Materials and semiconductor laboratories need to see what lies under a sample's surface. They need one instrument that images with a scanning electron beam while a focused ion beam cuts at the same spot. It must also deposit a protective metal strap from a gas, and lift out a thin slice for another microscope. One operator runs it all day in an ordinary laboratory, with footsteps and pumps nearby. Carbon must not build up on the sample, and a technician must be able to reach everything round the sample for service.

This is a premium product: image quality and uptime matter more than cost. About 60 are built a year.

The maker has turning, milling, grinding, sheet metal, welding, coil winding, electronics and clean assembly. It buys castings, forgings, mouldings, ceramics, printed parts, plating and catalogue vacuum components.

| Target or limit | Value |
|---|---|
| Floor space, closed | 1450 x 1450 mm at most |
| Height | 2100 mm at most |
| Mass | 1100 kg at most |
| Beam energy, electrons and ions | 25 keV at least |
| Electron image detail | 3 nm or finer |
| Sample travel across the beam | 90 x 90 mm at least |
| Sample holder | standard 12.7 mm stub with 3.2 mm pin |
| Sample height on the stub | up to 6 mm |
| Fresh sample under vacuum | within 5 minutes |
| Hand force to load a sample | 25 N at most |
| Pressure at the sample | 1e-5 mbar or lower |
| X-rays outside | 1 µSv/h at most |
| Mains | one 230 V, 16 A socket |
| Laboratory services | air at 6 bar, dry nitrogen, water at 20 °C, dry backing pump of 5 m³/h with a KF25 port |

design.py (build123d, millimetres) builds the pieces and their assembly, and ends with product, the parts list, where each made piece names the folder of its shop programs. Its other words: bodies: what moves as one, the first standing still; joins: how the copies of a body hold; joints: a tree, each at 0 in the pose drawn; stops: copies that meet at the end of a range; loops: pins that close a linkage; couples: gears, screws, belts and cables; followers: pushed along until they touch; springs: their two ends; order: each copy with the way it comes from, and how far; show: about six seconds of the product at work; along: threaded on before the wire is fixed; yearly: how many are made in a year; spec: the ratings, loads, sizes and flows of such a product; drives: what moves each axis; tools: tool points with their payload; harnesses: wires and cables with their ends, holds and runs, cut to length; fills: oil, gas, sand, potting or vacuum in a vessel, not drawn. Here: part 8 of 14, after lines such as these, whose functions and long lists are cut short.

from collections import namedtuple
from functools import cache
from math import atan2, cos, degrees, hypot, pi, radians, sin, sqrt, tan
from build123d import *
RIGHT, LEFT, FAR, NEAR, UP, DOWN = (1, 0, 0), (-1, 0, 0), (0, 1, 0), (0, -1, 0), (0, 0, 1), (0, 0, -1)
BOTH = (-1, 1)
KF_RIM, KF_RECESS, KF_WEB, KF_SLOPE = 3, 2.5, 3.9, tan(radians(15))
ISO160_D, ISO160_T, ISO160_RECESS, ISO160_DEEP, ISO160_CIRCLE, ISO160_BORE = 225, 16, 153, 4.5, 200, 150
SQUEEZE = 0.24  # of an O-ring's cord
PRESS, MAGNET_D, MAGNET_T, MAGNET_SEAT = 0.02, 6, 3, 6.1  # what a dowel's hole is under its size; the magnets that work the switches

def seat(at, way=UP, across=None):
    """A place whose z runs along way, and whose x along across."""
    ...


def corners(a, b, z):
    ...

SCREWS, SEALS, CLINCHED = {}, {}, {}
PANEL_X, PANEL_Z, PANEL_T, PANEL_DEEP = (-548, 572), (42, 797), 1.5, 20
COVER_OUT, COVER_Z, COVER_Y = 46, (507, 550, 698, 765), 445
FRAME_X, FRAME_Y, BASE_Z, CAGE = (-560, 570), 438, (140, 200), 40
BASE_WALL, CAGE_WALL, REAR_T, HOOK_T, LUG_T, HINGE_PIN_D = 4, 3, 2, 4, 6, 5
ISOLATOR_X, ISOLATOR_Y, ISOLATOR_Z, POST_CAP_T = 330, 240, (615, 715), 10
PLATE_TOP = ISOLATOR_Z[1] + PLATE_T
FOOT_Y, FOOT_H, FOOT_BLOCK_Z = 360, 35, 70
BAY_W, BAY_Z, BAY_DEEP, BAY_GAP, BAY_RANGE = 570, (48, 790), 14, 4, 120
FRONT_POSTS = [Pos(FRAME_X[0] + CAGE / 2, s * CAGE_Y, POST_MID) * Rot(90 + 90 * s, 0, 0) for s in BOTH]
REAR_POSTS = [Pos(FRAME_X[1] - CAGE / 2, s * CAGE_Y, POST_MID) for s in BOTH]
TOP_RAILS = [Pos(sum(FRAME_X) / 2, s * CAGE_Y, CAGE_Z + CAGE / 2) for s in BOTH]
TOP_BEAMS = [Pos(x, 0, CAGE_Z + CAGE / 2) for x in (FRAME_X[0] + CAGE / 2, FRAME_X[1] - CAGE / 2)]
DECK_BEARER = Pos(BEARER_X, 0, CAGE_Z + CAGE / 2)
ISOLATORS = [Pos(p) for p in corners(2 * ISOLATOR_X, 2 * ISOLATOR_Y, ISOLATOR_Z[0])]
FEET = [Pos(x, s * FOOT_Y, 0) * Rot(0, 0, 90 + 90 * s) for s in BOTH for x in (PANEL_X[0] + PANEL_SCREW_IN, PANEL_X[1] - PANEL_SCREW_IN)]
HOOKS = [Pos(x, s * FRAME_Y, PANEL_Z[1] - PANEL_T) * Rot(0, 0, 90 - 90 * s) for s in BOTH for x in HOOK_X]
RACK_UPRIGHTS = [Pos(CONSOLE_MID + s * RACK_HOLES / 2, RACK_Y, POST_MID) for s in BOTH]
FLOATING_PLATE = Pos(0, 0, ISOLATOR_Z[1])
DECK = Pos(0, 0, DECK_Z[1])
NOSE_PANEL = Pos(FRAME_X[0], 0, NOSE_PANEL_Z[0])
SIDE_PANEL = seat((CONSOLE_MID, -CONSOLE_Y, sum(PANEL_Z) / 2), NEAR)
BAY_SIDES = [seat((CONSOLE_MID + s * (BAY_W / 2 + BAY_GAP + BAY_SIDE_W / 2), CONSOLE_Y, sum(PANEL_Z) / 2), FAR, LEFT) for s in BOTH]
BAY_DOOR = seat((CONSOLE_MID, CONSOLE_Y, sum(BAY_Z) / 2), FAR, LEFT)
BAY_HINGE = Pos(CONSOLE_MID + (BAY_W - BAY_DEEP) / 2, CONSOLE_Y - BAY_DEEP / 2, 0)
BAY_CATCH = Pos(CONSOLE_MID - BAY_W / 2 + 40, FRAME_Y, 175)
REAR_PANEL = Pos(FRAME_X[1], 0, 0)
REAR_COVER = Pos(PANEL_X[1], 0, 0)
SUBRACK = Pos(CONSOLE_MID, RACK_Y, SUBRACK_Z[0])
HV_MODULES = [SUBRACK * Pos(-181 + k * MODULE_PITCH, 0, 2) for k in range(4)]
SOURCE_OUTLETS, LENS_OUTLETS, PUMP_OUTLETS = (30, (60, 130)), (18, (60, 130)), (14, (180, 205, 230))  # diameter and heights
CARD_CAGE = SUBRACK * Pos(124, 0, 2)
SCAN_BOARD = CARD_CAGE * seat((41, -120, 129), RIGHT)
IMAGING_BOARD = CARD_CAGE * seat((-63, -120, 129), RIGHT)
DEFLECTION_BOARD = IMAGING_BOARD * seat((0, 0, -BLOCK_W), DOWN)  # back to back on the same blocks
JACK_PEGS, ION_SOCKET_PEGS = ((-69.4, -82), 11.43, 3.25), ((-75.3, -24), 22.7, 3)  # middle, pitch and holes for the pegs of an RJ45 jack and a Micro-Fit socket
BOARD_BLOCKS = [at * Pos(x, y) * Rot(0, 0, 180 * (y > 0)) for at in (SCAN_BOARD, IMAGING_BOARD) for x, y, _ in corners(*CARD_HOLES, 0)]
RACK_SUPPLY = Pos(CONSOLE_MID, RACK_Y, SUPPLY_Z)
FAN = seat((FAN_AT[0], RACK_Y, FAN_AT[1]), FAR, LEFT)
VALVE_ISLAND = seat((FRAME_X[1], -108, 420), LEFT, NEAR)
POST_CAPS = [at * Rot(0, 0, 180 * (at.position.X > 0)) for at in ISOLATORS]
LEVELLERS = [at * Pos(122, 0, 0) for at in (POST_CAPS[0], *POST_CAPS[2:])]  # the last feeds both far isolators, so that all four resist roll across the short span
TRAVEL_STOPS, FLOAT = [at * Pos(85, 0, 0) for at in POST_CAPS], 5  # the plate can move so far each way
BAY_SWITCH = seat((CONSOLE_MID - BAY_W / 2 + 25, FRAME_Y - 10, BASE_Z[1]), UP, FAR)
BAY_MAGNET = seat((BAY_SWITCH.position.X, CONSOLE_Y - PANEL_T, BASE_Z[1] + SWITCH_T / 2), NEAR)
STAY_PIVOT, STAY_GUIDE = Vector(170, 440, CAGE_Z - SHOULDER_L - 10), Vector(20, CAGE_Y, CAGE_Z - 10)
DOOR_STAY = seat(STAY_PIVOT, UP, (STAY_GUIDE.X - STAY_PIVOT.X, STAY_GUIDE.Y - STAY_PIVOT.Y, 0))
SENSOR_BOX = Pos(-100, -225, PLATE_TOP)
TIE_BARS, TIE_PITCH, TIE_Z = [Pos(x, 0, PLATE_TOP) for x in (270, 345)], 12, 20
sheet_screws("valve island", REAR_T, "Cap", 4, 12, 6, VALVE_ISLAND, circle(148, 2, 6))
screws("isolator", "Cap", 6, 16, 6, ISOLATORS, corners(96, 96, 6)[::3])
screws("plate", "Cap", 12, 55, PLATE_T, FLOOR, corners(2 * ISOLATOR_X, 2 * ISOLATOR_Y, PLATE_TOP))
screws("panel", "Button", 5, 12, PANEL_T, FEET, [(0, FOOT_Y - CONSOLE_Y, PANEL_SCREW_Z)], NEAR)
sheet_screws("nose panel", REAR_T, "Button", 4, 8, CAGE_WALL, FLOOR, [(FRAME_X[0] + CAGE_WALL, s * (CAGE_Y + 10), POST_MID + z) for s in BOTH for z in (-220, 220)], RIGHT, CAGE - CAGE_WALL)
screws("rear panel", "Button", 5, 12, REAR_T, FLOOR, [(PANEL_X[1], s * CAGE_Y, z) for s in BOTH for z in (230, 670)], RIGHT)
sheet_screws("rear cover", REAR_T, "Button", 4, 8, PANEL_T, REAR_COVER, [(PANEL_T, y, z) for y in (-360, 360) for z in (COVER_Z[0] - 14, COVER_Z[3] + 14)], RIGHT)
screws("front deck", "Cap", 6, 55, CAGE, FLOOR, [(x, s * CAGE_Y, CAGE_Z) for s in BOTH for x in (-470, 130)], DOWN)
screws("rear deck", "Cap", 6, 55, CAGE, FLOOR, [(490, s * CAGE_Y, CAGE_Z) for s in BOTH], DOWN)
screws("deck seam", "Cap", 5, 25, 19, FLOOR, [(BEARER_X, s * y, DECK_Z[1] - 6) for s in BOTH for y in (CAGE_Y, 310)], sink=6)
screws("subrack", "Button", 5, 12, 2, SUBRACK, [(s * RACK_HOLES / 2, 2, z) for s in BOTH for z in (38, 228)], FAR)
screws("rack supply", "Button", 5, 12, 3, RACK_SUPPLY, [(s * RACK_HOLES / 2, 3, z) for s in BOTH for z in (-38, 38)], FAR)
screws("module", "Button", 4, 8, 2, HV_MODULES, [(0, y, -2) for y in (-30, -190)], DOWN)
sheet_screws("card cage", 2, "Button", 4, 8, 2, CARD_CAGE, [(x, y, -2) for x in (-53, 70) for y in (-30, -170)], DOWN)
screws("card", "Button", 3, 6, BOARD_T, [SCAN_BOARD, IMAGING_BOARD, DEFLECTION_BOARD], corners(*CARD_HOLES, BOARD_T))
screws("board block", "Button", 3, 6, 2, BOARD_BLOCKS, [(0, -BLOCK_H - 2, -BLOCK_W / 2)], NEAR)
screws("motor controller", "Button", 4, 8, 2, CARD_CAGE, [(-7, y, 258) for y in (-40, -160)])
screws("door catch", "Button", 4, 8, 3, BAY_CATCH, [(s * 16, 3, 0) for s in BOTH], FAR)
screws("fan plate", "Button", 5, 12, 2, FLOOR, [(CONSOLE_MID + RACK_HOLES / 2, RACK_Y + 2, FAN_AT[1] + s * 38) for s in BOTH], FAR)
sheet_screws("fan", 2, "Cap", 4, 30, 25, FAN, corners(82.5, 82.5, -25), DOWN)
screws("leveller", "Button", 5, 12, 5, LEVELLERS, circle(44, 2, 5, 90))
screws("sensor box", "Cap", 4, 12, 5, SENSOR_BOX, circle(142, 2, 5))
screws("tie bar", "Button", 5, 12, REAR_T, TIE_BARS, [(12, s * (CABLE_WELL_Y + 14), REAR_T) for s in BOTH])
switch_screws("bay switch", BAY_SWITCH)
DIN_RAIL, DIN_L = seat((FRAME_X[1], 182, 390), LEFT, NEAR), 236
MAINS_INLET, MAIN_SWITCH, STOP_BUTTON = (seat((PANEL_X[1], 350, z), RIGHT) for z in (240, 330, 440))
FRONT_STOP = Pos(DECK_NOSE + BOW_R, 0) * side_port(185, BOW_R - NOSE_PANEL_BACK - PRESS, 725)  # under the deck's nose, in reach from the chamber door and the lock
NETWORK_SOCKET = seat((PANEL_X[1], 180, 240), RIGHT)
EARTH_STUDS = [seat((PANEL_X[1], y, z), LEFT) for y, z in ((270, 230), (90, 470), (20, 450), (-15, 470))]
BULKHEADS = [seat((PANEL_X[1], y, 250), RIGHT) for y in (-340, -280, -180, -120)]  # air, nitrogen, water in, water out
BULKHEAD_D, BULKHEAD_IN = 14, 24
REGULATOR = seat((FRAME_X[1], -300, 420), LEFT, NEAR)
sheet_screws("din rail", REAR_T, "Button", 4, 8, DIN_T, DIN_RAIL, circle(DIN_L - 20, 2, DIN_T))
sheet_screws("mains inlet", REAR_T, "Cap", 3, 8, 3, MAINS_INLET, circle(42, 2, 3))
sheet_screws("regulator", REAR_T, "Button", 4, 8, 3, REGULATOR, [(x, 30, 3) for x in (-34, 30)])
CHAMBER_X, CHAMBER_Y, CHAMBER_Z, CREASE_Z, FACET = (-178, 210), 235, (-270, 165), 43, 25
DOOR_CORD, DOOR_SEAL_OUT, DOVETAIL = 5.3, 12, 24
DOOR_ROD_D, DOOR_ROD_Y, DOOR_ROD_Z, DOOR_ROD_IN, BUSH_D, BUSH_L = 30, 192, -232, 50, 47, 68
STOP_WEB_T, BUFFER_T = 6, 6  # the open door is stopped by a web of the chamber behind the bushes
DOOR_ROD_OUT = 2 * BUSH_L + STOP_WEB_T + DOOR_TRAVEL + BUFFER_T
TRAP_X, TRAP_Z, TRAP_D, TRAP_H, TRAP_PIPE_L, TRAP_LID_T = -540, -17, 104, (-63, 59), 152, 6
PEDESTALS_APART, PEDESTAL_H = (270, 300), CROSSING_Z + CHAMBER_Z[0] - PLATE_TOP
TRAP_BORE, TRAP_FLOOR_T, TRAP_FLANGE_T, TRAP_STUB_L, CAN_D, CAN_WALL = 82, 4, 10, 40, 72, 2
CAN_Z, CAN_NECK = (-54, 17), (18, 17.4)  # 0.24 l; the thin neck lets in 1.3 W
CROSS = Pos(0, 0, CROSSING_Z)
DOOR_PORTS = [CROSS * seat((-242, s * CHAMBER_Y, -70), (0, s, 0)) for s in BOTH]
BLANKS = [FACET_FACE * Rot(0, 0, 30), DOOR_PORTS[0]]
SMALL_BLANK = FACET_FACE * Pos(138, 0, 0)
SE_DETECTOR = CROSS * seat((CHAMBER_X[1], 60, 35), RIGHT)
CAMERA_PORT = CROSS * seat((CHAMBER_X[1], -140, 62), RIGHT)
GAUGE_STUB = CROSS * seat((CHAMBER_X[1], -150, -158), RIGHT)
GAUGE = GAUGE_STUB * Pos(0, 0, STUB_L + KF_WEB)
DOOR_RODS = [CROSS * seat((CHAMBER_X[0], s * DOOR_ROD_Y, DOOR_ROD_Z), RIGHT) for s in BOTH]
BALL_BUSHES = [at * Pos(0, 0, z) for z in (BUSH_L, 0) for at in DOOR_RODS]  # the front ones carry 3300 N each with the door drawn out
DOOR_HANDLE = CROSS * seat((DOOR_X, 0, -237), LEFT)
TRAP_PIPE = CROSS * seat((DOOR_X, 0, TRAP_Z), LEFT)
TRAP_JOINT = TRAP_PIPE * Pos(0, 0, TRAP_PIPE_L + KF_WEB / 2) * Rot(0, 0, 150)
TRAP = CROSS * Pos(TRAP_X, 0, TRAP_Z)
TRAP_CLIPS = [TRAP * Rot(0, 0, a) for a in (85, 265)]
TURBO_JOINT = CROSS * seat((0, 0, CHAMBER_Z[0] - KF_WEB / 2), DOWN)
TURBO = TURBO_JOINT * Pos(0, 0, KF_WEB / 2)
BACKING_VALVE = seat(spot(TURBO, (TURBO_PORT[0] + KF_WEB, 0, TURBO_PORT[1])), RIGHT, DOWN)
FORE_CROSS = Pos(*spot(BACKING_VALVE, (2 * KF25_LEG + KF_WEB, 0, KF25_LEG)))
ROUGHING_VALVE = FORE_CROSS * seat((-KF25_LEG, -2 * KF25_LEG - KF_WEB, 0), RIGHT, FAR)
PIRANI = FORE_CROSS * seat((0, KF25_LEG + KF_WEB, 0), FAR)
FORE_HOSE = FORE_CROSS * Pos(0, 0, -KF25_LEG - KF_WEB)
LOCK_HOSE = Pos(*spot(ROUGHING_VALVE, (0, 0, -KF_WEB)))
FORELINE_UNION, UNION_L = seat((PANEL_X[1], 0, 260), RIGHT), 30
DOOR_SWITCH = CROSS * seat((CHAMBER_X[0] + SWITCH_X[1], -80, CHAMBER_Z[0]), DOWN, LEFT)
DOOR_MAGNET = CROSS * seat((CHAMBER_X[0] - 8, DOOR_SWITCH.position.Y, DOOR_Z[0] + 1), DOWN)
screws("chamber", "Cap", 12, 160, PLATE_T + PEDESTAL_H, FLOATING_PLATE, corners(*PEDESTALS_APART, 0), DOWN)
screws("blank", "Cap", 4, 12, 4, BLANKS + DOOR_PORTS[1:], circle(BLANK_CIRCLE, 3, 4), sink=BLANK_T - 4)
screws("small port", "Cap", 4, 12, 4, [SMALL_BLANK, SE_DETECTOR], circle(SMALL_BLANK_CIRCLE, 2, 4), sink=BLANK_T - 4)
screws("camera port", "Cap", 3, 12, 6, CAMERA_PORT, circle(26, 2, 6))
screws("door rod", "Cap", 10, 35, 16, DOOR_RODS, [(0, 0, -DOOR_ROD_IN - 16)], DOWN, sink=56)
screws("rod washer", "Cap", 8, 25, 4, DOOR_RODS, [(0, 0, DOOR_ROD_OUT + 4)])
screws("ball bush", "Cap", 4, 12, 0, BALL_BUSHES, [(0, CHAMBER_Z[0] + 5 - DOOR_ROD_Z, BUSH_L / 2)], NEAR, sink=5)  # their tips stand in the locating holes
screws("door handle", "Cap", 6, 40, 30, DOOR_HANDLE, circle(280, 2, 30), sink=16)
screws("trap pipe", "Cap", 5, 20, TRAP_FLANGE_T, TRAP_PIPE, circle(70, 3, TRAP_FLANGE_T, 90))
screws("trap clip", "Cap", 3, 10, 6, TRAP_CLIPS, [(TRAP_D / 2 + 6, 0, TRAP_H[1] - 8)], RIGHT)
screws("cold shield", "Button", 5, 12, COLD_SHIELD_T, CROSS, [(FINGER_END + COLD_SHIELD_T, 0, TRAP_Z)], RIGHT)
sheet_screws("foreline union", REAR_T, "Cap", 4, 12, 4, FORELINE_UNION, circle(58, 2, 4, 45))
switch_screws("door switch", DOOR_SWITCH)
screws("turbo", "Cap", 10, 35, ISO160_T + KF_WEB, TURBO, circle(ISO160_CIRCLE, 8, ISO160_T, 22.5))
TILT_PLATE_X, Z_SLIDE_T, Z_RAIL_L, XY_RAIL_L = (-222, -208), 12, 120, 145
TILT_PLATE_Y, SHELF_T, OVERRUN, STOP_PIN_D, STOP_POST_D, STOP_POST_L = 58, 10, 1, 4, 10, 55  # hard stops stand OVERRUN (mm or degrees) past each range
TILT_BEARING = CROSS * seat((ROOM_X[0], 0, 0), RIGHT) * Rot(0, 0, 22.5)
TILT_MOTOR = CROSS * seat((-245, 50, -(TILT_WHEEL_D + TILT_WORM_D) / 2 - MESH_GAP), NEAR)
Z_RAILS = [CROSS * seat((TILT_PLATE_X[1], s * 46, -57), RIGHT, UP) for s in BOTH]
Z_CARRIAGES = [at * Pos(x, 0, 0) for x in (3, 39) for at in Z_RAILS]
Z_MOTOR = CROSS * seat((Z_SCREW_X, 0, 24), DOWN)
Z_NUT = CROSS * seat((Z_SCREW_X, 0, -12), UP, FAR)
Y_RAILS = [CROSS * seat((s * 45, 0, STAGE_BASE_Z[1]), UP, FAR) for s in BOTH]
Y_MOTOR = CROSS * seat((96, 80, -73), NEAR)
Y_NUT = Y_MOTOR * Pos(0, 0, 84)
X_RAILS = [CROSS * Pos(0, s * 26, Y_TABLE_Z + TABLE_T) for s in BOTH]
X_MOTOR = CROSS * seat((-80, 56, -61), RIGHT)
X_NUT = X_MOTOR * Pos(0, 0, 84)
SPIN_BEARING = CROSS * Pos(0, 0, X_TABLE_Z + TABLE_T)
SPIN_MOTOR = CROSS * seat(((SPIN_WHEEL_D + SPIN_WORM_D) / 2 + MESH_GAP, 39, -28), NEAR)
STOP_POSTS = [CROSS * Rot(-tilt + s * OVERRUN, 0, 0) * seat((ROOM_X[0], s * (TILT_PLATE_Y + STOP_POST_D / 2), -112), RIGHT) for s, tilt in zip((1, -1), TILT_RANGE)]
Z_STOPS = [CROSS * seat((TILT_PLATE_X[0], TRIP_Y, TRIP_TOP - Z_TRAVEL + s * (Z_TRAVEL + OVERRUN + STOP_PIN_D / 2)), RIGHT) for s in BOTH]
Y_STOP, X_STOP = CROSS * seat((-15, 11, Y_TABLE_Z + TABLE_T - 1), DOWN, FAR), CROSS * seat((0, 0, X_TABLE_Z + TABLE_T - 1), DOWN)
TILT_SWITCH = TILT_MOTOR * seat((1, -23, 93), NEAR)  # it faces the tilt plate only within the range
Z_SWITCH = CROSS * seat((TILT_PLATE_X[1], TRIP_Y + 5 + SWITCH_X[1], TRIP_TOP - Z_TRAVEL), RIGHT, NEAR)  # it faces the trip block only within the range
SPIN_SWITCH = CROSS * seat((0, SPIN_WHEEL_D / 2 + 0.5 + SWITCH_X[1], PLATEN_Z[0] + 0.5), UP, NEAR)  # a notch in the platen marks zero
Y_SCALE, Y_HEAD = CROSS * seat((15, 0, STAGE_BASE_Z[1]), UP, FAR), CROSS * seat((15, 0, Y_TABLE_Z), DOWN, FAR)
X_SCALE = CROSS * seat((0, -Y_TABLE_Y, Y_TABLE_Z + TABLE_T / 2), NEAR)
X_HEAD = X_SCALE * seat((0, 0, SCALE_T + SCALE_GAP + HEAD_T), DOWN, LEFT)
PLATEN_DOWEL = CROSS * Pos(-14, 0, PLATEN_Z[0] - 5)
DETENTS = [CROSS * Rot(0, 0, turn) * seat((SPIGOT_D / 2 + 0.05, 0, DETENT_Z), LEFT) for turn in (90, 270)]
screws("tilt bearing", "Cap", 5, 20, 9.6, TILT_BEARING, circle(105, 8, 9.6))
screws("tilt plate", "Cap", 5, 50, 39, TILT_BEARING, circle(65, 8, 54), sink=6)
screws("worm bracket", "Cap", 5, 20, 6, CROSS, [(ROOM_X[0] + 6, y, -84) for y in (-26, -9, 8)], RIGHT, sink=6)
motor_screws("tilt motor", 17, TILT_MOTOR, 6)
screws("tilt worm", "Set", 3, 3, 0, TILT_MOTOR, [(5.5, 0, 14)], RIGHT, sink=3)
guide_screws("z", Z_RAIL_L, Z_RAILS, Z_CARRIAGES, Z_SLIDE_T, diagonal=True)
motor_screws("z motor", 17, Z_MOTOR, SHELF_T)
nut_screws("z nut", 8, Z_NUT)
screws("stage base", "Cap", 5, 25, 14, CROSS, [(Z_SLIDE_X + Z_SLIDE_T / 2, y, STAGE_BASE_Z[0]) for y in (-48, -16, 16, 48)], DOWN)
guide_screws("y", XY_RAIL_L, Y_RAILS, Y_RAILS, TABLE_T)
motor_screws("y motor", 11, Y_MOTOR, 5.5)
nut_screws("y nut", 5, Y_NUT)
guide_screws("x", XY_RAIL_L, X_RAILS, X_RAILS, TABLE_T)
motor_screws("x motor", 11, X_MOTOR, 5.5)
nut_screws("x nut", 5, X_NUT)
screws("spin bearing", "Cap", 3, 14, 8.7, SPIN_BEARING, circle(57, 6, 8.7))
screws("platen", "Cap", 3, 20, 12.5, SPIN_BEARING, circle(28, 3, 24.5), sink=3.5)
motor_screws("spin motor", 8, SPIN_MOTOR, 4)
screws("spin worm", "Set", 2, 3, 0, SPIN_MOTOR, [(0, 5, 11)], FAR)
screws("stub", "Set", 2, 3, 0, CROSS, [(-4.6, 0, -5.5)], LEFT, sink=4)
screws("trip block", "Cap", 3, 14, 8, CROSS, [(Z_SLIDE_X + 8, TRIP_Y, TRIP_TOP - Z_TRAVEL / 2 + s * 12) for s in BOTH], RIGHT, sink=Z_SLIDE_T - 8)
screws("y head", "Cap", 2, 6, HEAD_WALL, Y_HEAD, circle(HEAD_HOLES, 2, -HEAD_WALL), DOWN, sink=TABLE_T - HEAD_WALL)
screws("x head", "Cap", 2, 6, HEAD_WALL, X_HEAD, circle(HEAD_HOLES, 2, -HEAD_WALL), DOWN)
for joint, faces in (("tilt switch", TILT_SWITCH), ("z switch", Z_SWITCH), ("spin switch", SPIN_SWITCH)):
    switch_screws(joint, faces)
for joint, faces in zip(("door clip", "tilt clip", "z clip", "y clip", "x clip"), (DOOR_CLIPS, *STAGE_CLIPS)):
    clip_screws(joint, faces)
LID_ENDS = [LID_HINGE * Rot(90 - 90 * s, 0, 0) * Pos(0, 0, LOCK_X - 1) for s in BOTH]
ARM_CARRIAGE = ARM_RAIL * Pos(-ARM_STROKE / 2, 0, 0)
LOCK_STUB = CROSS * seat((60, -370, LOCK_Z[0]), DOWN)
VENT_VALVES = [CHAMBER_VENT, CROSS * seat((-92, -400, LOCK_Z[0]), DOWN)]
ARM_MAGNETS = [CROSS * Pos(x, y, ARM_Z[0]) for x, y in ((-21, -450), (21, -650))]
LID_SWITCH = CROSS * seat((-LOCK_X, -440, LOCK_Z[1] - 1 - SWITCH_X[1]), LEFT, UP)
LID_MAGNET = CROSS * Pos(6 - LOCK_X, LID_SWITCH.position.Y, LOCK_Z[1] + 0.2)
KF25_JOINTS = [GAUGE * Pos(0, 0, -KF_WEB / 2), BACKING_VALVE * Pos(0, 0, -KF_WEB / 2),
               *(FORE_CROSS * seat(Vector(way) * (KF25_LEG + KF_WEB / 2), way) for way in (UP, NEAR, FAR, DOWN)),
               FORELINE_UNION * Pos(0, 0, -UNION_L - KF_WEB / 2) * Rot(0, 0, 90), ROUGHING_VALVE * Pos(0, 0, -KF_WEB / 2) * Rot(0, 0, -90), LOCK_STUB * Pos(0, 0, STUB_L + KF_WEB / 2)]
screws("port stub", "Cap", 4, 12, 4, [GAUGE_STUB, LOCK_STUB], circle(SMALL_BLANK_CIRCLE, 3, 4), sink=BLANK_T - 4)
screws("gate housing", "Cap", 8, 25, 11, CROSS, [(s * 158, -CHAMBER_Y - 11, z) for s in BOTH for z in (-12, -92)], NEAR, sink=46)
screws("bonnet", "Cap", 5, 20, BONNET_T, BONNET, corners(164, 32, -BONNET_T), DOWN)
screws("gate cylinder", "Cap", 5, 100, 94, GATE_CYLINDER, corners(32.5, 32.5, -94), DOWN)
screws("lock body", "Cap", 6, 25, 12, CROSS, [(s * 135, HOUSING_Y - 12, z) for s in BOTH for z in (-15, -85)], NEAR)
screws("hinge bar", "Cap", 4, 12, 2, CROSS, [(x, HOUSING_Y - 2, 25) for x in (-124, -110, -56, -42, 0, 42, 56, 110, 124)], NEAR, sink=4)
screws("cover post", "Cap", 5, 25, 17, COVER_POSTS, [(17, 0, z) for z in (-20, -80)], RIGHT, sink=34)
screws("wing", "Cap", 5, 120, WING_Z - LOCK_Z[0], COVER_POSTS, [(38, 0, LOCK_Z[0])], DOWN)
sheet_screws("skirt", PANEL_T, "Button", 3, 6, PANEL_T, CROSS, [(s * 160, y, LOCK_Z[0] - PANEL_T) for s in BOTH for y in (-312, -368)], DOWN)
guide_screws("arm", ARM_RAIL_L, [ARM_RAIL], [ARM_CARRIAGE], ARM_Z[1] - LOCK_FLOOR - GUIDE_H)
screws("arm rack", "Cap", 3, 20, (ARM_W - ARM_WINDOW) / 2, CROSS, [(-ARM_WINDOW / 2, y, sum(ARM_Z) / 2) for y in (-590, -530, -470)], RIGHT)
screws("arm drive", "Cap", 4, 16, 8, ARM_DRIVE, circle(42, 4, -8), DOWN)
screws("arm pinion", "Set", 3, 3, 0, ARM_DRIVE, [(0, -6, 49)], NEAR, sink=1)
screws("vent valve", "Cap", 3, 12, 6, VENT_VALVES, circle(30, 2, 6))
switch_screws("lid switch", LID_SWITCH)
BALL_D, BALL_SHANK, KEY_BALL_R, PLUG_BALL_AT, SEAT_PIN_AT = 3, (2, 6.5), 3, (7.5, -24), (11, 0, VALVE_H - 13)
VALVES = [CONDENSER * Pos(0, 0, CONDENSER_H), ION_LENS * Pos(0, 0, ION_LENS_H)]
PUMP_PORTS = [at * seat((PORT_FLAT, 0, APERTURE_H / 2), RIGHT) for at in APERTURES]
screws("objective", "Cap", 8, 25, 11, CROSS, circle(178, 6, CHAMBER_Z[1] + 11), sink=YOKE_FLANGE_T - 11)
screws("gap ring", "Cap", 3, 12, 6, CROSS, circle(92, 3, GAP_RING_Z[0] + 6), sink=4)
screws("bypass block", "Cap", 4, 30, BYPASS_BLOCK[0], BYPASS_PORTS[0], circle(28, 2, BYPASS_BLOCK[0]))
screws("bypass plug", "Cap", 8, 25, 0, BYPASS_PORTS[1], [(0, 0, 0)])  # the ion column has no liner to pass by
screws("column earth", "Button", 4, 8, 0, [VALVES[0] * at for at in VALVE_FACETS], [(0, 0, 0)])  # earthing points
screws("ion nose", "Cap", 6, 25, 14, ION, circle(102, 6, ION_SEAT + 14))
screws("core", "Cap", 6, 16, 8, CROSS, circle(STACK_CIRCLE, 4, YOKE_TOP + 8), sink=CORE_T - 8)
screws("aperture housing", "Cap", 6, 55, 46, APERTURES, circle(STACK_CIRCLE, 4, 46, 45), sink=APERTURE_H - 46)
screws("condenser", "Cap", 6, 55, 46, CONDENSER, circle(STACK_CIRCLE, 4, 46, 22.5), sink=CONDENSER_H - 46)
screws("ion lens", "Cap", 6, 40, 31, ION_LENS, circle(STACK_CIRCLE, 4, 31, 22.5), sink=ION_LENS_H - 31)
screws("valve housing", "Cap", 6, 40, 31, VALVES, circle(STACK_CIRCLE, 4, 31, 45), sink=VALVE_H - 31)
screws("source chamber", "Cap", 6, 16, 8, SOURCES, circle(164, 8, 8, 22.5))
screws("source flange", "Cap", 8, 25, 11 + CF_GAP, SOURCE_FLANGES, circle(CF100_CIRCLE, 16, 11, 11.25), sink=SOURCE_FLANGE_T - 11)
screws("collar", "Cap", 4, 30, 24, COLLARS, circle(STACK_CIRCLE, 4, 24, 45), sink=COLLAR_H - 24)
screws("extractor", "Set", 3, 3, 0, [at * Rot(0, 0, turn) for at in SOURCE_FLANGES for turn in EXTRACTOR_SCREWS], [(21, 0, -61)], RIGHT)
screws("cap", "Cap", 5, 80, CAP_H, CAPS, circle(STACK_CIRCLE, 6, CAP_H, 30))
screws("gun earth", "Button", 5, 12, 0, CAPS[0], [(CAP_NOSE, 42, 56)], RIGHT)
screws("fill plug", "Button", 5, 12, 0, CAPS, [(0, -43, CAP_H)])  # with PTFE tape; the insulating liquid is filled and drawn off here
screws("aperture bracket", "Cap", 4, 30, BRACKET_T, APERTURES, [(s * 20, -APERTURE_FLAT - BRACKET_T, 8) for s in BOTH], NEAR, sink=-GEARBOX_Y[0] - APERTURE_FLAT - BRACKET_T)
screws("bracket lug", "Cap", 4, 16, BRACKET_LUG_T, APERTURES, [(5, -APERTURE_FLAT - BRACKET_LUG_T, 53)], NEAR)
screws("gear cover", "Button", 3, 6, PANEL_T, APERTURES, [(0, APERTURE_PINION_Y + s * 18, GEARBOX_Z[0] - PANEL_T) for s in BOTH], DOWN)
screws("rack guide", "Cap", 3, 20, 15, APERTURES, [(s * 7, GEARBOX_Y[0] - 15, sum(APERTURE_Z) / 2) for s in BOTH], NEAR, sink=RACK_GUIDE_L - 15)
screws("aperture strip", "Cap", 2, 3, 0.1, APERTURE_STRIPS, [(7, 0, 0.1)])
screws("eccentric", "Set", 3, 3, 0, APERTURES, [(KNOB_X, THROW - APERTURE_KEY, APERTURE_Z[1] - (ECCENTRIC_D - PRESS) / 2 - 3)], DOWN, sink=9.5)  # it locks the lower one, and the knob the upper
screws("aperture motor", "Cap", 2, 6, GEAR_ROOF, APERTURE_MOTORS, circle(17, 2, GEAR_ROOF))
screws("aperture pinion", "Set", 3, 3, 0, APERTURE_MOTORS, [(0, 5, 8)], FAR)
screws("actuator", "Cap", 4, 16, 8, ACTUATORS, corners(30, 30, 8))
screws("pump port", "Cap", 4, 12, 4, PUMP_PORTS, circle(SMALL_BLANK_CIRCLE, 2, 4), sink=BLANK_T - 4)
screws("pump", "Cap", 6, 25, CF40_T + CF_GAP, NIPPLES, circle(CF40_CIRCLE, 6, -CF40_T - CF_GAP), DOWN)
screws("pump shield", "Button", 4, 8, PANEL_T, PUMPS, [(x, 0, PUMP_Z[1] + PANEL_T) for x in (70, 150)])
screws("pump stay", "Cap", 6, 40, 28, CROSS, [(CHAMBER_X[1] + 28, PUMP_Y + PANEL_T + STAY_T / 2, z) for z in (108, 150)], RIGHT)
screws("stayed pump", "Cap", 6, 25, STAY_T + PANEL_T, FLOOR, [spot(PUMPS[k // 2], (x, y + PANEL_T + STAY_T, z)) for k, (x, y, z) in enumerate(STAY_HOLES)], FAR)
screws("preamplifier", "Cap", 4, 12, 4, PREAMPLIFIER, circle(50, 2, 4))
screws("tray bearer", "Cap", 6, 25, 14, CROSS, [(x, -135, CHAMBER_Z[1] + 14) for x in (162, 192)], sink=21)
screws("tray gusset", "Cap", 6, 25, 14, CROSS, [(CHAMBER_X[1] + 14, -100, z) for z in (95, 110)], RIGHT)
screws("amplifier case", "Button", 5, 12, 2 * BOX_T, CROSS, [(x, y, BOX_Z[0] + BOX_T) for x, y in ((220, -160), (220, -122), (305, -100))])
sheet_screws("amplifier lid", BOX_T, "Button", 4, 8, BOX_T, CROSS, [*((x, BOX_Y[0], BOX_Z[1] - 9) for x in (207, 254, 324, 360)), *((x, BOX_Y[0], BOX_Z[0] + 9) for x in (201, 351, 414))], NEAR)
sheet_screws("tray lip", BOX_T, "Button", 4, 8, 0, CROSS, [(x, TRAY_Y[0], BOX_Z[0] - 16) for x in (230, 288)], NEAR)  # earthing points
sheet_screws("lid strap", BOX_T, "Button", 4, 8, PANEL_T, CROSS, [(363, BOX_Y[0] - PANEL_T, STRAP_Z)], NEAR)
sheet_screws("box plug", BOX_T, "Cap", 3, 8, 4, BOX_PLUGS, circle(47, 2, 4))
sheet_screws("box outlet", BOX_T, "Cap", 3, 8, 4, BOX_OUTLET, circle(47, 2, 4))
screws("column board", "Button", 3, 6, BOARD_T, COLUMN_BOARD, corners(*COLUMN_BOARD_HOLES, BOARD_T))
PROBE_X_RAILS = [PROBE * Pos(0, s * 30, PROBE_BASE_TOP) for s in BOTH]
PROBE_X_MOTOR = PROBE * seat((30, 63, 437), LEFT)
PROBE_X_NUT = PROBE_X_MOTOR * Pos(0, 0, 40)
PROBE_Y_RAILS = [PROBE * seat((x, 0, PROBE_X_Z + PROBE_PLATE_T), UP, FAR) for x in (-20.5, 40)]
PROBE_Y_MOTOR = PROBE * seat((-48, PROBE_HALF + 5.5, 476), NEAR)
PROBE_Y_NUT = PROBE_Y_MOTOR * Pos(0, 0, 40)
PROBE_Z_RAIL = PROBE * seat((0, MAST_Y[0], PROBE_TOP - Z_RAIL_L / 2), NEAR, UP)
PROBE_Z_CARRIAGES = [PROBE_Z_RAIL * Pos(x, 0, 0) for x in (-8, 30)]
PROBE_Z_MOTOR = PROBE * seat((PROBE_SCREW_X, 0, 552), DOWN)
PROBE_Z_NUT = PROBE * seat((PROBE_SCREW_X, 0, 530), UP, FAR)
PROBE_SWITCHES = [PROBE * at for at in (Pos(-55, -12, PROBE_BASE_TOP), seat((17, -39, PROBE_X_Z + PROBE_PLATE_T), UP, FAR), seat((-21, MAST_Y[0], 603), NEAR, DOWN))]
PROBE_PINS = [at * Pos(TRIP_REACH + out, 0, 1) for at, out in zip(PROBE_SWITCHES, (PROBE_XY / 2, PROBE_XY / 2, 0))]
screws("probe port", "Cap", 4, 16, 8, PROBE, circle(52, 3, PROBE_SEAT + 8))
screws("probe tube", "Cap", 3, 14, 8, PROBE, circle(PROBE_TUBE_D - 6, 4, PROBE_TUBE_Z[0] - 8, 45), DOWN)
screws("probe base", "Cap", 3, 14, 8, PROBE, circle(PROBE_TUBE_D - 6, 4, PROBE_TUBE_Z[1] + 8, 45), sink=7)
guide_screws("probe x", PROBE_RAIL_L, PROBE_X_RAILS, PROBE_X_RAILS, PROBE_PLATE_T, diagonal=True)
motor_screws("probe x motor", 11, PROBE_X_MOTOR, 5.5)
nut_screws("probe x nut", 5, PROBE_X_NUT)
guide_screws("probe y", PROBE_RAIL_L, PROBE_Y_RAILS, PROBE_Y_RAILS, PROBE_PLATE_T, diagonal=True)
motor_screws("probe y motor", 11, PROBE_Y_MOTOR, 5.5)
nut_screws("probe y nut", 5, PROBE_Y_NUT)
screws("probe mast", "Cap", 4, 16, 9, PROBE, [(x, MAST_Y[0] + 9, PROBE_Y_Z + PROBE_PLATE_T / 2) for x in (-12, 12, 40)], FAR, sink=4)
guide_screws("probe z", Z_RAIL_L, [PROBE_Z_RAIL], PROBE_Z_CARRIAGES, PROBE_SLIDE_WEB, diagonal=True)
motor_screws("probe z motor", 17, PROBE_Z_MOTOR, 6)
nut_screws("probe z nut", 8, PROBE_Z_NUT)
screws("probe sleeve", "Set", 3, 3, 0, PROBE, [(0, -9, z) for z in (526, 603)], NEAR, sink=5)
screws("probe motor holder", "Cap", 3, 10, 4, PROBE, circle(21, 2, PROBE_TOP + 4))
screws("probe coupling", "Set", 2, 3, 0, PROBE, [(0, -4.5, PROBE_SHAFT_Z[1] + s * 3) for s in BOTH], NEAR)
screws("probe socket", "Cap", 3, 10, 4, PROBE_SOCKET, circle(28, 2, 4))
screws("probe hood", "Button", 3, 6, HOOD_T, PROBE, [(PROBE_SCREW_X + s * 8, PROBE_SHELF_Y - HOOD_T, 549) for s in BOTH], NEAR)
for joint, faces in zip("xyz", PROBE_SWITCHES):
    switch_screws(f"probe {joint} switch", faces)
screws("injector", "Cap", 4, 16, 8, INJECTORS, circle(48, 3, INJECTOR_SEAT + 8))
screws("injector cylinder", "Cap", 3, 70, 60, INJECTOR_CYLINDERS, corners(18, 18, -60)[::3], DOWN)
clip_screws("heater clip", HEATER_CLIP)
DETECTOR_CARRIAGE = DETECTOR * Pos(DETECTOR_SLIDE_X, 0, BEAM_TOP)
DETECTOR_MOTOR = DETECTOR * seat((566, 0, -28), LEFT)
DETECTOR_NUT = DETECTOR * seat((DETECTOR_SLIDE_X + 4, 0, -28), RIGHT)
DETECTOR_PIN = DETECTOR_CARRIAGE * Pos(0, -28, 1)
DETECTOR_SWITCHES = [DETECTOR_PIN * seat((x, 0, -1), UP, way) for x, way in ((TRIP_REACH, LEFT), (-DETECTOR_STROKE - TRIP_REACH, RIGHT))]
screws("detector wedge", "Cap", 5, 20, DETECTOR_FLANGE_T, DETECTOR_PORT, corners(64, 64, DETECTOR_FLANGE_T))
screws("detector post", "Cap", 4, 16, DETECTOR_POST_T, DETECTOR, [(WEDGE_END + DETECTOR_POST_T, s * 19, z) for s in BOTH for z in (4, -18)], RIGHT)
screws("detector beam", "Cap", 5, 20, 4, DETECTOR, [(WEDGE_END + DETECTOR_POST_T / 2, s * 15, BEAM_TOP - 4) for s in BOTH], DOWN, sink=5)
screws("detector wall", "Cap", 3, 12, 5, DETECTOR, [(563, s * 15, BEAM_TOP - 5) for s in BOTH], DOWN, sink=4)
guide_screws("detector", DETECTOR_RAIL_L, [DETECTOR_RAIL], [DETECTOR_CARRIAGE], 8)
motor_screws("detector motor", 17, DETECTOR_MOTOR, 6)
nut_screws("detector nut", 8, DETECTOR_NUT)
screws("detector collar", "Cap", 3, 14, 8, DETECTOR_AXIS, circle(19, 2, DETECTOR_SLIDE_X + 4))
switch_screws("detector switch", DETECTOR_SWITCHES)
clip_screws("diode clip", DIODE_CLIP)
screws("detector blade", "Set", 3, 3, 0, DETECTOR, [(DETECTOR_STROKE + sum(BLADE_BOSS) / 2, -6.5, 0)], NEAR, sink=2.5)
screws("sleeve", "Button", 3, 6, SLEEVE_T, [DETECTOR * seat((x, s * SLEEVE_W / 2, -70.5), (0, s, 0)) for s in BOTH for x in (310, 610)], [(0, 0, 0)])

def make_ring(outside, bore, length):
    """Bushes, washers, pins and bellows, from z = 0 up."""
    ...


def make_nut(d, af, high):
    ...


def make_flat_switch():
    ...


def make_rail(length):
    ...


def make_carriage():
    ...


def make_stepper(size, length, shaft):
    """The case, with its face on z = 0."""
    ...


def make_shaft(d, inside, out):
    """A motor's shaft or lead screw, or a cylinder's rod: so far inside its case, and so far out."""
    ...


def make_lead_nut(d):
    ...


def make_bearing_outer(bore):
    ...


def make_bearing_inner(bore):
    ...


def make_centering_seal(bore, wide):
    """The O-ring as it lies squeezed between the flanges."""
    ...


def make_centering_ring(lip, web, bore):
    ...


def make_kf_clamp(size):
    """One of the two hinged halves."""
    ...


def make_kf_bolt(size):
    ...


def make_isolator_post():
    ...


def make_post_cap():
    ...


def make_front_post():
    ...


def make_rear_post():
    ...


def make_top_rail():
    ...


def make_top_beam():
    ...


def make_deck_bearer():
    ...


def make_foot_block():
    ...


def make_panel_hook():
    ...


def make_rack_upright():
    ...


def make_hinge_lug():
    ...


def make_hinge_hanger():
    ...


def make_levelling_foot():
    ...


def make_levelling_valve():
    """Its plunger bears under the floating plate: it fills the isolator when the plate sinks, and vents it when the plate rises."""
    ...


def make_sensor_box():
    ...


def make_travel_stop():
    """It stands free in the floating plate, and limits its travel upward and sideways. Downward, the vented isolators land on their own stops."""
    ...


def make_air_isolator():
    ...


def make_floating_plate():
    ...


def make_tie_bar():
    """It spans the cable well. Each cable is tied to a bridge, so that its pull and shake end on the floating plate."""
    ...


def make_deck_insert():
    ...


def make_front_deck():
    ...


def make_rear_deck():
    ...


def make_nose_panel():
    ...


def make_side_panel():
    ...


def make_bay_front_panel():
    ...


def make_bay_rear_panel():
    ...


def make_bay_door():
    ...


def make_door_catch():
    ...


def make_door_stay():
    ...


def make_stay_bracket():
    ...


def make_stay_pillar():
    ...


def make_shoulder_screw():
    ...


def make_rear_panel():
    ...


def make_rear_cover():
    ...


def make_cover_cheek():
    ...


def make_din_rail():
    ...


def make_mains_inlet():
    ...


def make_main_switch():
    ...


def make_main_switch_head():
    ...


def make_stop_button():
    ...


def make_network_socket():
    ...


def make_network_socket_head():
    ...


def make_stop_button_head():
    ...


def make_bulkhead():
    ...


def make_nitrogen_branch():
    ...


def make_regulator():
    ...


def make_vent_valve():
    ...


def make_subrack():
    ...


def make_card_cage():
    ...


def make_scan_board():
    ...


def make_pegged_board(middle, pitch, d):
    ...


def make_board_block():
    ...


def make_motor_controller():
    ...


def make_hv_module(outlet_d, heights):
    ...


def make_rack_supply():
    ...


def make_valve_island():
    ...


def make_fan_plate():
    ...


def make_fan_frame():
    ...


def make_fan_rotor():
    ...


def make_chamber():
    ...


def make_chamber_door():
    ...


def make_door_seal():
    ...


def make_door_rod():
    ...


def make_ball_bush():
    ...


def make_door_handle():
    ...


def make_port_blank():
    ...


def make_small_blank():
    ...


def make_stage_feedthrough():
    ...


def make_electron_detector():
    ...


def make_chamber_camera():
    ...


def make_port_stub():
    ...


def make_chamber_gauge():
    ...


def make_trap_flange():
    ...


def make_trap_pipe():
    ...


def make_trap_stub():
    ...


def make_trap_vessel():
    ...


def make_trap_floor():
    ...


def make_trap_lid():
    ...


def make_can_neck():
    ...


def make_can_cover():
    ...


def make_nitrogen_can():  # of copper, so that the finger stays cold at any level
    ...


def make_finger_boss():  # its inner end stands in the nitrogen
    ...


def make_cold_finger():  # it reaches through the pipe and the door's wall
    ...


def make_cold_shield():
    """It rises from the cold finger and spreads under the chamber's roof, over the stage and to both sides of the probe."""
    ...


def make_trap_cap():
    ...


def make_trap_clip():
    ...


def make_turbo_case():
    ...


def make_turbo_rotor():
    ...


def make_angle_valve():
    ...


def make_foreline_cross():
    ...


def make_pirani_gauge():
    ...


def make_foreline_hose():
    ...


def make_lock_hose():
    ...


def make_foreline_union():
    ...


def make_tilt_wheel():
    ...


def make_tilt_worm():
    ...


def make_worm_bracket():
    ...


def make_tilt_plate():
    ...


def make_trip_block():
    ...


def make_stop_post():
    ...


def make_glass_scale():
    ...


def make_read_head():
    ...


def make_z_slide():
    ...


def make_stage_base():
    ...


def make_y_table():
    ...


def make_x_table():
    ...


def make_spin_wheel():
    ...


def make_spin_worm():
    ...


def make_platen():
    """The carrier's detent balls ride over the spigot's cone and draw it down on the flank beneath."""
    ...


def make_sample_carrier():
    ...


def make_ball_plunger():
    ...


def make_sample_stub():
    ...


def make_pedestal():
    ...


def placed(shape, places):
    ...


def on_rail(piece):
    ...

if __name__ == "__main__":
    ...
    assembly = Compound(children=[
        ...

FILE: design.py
        *placed(make_isolator_post(), [at * Pos(0, 0, (BASE_Z[1] - ISOLATOR_Z[0] - POST_CAP_T) / 2) for at in ISOLATORS]),  # Isolator post
        *placed(make_post_cap(), POST_CAPS),  # Post cap
        *placed(make_front_post(), FRONT_POSTS),  # Front post
        *placed(make_rear_post(), REAR_POSTS),  # Rear post
        *placed(make_top_rail(), TOP_RAILS),  # Top rail
        *placed(make_top_beam(), TOP_BEAMS),  # Top beam
        DECK_BEARER * make_deck_bearer(),  # Deck bearer-1
        *placed(make_foot_block(), FEET),  # Foot block
        *placed(make_panel_hook(), HOOKS),  # Panel hook
        *placed(make_rack_upright(), RACK_UPRIGHTS),  # Rack upright
        Pos(BAY_HINGE.position.X, FRAME_Y, 0) * make_hinge_hanger(),  # Hinge hanger-1
        *placed(make_hinge_lug(), [BAY_HINGE * Pos(0, 0, z) for z in (BAY_Z[0] - 6, BAY_Z[1] + 0.5)]),  # Hinge lug
        *placed(make_levelling_foot(), FEET),  # Levelling foot
        *placed(make_nut(16, 24, 14.8), [at * Pos(0, 0, FOOT_BLOCK_Z - 14.8) for at in FEET]),  # Foot nut
        *placed(make_air_isolator(), ISOLATORS),  # Air isolator
        *placed(make_levelling_valve(), LEVELLERS),  # Levelling valve
        *placed(make_travel_stop(), TRAVEL_STOPS),  # Travel stop
        FLOATING_PLATE * make_floating_plate(),  # Floating plate-1
        SENSOR_BOX * make_sensor_box(),  # Sensor box-1
        *placed(make_tie_bar(), TIE_BARS),  # Tie bar
        DECK * make_front_deck(),  # Front deck-1
        DECK * make_rear_deck(),  # Rear deck-1
        *placed(make_deck_insert(), [at * Pos(0, 0, -CAGE) for key in ("front deck", "rear deck") for at in SCREWS[key].seats]),  # Deck insert
        NOSE_PANEL * make_nose_panel(),  # Nose panel-1
        SIDE_PANEL * make_side_panel(),  # Side panel-1
        BAY_SIDES[0] * make_bay_front_panel(),  # Bay front panel-1
        BAY_SIDES[1] * make_bay_rear_panel(),  # Bay rear panel-1
        BAY_DOOR * make_bay_door(),  # Bay door-1
        *placed(make_ring(HINGE_PIN_D, 0, 20), [BAY_HINGE * Pos(0, 0, z) for z in (BAY_Z[0] - 6, BAY_Z[1] - 13.5)] + [at * Pos(0, 0, -9) for at in LID_ENDS]),  # Hinge pin
        BAY_CATCH * make_door_catch(),  # Door catch-1
        DOOR_STAY * make_door_stay(),  # Door stay-1
        Pos(STAY_PIVOT) * make_stay_bracket(),  # Stay bracket-1
        Pos(STAY_GUIDE) * make_stay_pillar(),  # Stay pillar-1
        *placed(make_shoulder_screw(), [seat(STAY_PIVOT), seat(STAY_GUIDE, DOWN)]),  # Shoulder screw
        *placed(make_flat_switch(), [BAY_SWITCH, DOOR_SWITCH, LID_SWITCH]),  # Guard switch
        *placed(make_ring(MAGNET_D, 0, MAGNET_T), [BAY_MAGNET, DOOR_MAGNET, LID_MAGNET, *ARM_MAGNETS]),  # Switch magnet
        REAR_PANEL * make_rear_panel(),  # Rear panel-1
        REAR_COVER * make_rear_cover(),  # Rear cover-1
        *placed(make_cover_cheek(), [REAR_COVER * Pos(0, s * (COVER_Y + PANEL_T / 2), 0) for s in BOTH]),  # Cover cheek
        DIN_RAIL * make_din_rail(),  # Mounting rail-1
        *on_rail("End stop"),  # End stop
        *on_rail("Breaker"),  # Breaker
        *on_rail("Control supply"),  # Control supply
        *on_rail("Safety relay"),  # Safety relay
        *on_rail("Contactor"),  # Contactor
        *on_rail("Rail terminal"),  # Rail terminal
        *on_rail("Heater relay"),  # Heater relay
        MAINS_INLET * make_mains_inlet(),  # Mains inlet-1
        MAIN_SWITCH * make_main_switch(),  # Main switch-1
        MAIN_SWITCH * make_main_switch_head(),  # Main switch head-1
        *placed(make_stop_button(), [STOP_BUTTON, FRONT_STOP]),  # Stop button
        *placed(make_stop_button_head(), [STOP_BUTTON, FRONT_STOP]),  # Stop button head
        NETWORK_SOCKET * make_network_socket(),  # Network socket-1
        NETWORK_SOCKET * make_network_socket_head(),  # Network socket head-1
        *placed(make_ring(6, 0, 20), EARTH_STUDS),  # Earth stud
        *placed(make_nut(6, 10, 5.2), [at * Pos(0, 0, REAR_T + z) for z in (0, 6.2) for at in EARTH_STUDS]),  # Earth nut
        *placed(make_bulkhead(), BULKHEADS),  # Bulkhead union
        *placed(make_nut(BULKHEAD_D, 17, 4), [at * Pos(0, 0, -REAR_T - 4) for at in BULKHEADS]),  # Bulkhead nut
        BULKHEADS[1] * make_nitrogen_branch(),  # Nitrogen branch-1
        REGULATOR * make_regulator(),  # Air regulator-1
        *placed(make_vent_valve(), VENT_VALVES),  # Vent valve
        SUBRACK * make_subrack(),  # Subrack-1
        CARD_CAGE * make_card_cage(),  # Card cage-1
        *placed(make_board_block(), BOARD_BLOCKS),  # Board block
        SCAN_BOARD * make_scan_board(),  # Scan board-1
        IMAGING_BOARD * make_pegged_board(*JACK_PEGS),  # Imaging board-1
        DEFLECTION_BOARD * make_pegged_board(*ION_SOCKET_PEGS),  # Deflection board-1
        HV_MODULES[0] * make_hv_module(*SOURCE_OUTLETS),  # Gun supply-1
        HV_MODULES[1] * make_hv_module(*SOURCE_OUTLETS),  # Ion source supply-1
        HV_MODULES[2] * make_hv_module(*LENS_OUTLETS),  # Ion lens supply-1
        HV_MODULES[3] * make_hv_module(*PUMP_OUTLETS),  # Ion pump supply-1
        CARD_CAGE * make_motor_controller(),  # Motor controller-1
        RACK_SUPPLY * make_rack_supply(),  # Rack supply-1
        VALVE_ISLAND * make_valve_island(),  # Valve island-1
        FAN * make_fan_plate(),  # Fan plate-1
        FAN * make_fan_frame(),  # Fan frame-1
        FAN * make_fan_rotor(),  # Fan rotor-1
        *placed(make_pedestal(), [Pos(p) for p in corners(*PEDESTALS_APART, PLATE_TOP)]),  # Pedestal
        CROSS * make_chamber(),  # Chamber-1
        CROSS * make_chamber_door(),  # Chamber door-1
        CROSS * seat((CHAMBER_X[0] + (0.5 - SQUEEZE) * DOOR_CORD, 0, 0), RIGHT) * make_door_seal(),  # Door seal-1
        *placed(make_door_rod(), DOOR_RODS),  # Door rod
        *placed(make_ball_bush(), BALL_BUSHES),  # Ball bush
        *placed(make_ring(41, DOOR_ROD_D, BUFFER_T), [at * Pos(0, 0, DOOR_ROD_OUT - BUFFER_T) for at in DOOR_RODS]),  # Door buffer
        *placed(make_ring(42, 9, 4), [at * Pos(0, 0, DOOR_ROD_OUT) for at in DOOR_RODS]),  # Rod washer
        DOOR_HANDLE * make_door_handle(),  # Door handle-1
        *placed(make_port_blank(), BLANKS),  # Port blank
        *placed(make_small_blank(), [SMALL_BLANK, PUMP_PORTS[1]]),  # Small blank
        DOOR_PORTS[1] * make_stage_feedthrough(),  # Stage feedthrough-1
        SE_DETECTOR * make_electron_detector(),  # Electron detector-1
        CAMERA_PORT * make_chamber_camera(),  # Chamber camera-1
        *placed(make_port_stub(), [GAUGE_STUB, LOCK_STUB]),  # Port stub
        GAUGE * make_chamber_gauge(),  # Chamber gauge-1
        TRAP_PIPE * make_trap_flange(),  # Trap flange-1
        TRAP_PIPE * make_trap_pipe(),  # Trap pipe-1

        TRAP_PIPE * Pos(0, 0, TRAP_PIPE_L + KF_WEB) * make_trap_stub(),  # Trap stub-1
        TRAP * make_trap_vessel(),  # Trap vessel-1
        TRAP * make_nitrogen_can(),  # Nitrogen can-1
        TRAP * Pos(0, 0, CAN_Z[1] - CAN_WALL) * make_can_cover(),  # Can cover-1
        TRAP * Pos(0, 0, CAN_Z[1] - CAN_WALL) * make_can_neck(),  # Can neck-1
        TRAP * Pos(0, 0, TRAP_H[0]) * make_trap_floor(),  # Trap floor-1
        TRAP * Pos(0, 0, TRAP_H[1]) * make_trap_lid(),  # Trap lid-1
        TRAP * Rot(0, 90, 0) * make_finger_boss(),  # Finger boss-1
        TRAP * Rot(0, 90, 0) * make_cold_finger(),  # Cold finger-1
        CROSS * make_cold_shield(),  # Cold shield-1
        TRAP * Pos(0, 0, TRAP_H[1] + TRAP_LID_T) * make_trap_cap(),  # Trap cap-1
        *placed(make_trap_clip(), TRAP_CLIPS),  # Trap clip
        TRAP_JOINT * make_centering_ring(41, 42, 40),  # KF40 ring-1
        TRAP_JOINT * make_centering_seal(42, 5.6),  # KF40 seal-1
        *placed(make_kf_clamp(40), [TRAP_JOINT * Rot(turn, 0, 0) for turn in (0, 180)]),  # KF40 clamp
        TRAP_JOINT * make_kf_bolt(40),  # KF40 bolt-1
        TURBO * make_turbo_case(),  # Turbo case-1
        TURBO * make_turbo_rotor(),  # Turbo rotor-1
        TURBO_JOINT * make_centering_ring(152.9, 158.1, ISO160_BORE),  # ISO160 ring-1
        TURBO_JOINT * make_centering_seal(158.1, 6.3),  # ISO160 seal-1
        *placed(make_angle_valve(), [BACKING_VALVE, ROUGHING_VALVE]),  # Angle valve
        FORE_CROSS * make_foreline_cross(),  # Foreline cross-1
        PIRANI * make_pirani_gauge(),  # Pirani gauge-1
        FORE_HOSE * make_foreline_hose(),  # Foreline hose-1
        LOCK_HOSE * make_lock_hose(),  # Lock hose-1
        FORELINE_UNION * make_foreline_union(),  # Foreline union-1
        *placed(make_centering_ring(26, 28, 24), KF25_JOINTS),  # KF25 ring
        *placed(make_centering_seal(28, 5.6), KF25_JOINTS),  # KF25 seal
        *placed(make_kf_clamp(25), [at * Rot(turn, 0, 0) for at in KF25_JOINTS for turn in (0, 180)]),  # KF25 clamp
        *placed(make_kf_bolt(25), KF25_JOINTS),  # KF25 bolt
        TILT_BEARING * make_bearing_outer(55),  # Tilt bearing outer-1
        TILT_BEARING * make_bearing_inner(55),  # Tilt bearing inner-1
        TILT_BEARING * make_tilt_wheel(),  # Tilt wheel-1
        TILT_MOTOR * make_tilt_worm(),  # Tilt worm-1
        TILT_MOTOR * Pos(0, 0, 94) * make_ring(12, 8.05, 6),  # Worm bush-1
        TILT_MOTOR * make_worm_bracket(),  # Worm bracket-1
        TILT_MOTOR * make_stepper(17, 40, 5),  # Tilt motor-1
        TILT_MOTOR * make_shaft(5, 36, 20),  # Tilt motor shaft-1
        CROSS * make_tilt_plate(),  # Tilt plate-1
        *placed(make_rail(Z_RAIL_L), [*Z_RAILS, PROBE_Z_RAIL]),  # Z rail
        *placed(make_rail(XY_RAIL_L), Y_RAILS + X_RAILS),  # XY rail
        *placed(make_carriage(), [*Z_CARRIAGES, *Y_RAILS, *X_RAILS, ARM_CARRIAGE, *PROBE_X_RAILS, *PROBE_Y_RAILS, *PROBE_Z_CARRIAGES, DETECTOR_CARRIAGE]),  # Guide carriage
        *placed(make_stepper(17, 34, 8), [Z_MOTOR, PROBE_Z_MOTOR, DETECTOR_MOTOR]),  # Feed motor
        *placed(make_lead_nut(8), [Z_NUT, PROBE_Z_NUT, DETECTOR_NUT]),  # Feed nut
        *placed(make_stepper(11, 32, 5), [Y_MOTOR, X_MOTOR, PROBE_X_MOTOR, PROBE_Y_MOTOR]),  # XY motor
        *placed(make_lead_nut(5), [Y_NUT, X_NUT, PROBE_X_NUT, PROBE_Y_NUT]),  # XY nut
        *placed(make_shaft(5, 28, 140), [Y_MOTOR, X_MOTOR]),  # XY screw
        Z_MOTOR * make_shaft(8, 30, 100),  # Z screw-1
        CROSS * make_z_slide(),  # Z slide-1
        CROSS * make_stage_base(),  # Stage base-1
        CROSS * make_y_table(),  # Y table-1
        CROSS * make_x_table(),  # X table-1
        SPIN_BEARING * make_bearing_outer(20),  # Spin bearing outer-1
        SPIN_BEARING * make_bearing_inner(20),  # Spin bearing inner-1
        SPIN_BEARING * make_spin_wheel(),  # Spin wheel-1
        SPIN_MOTOR * make_spin_worm(),  # Spin worm-1
        SPIN_MOTOR * make_stepper(8, 28, 4),  # Spin motor-1
        SPIN_MOTOR * make_shaft(4, 24, 15),  # Spin motor shaft-1
        CROSS * make_platen(),  # Platen-1
        CROSS * make_sample_carrier(),  # Sample carrier-1
        CROSS * make_sample_stub(),  # Sample stub-1
        *placed(make_ball_plunger(), DETENTS),  # Ball plunger
        *placed(make_ring(3, 0, 10), [PLATEN_DOWEL, *(at * Pos(SEAT_PIN_AT) for at in VALVES)]),  # Index dowel
        *placed(make_stop_post(), STOP_POSTS),  # Stop post
        *placed(make_ring(STOP_PIN_D, 0, 24), [*Z_STOPS, Y_STOP, X_STOP, *PROBE_PINS, DETECTOR_PIN]),  # Stop pin
        CROSS * make_trip_block(),  # Trip block-1
        *placed(make_flat_switch(), [TILT_SWITCH, Z_SWITCH, SPIN_SWITCH, *PROBE_SWITCHES, *DETECTOR_SWITCHES]),  # Limit switch
        *placed(make_glass_scale(), [Y_SCALE, X_SCALE]),  # Glass scale
        *placed(make_read_head(), [Y_HEAD, X_HEAD]),  # Read head
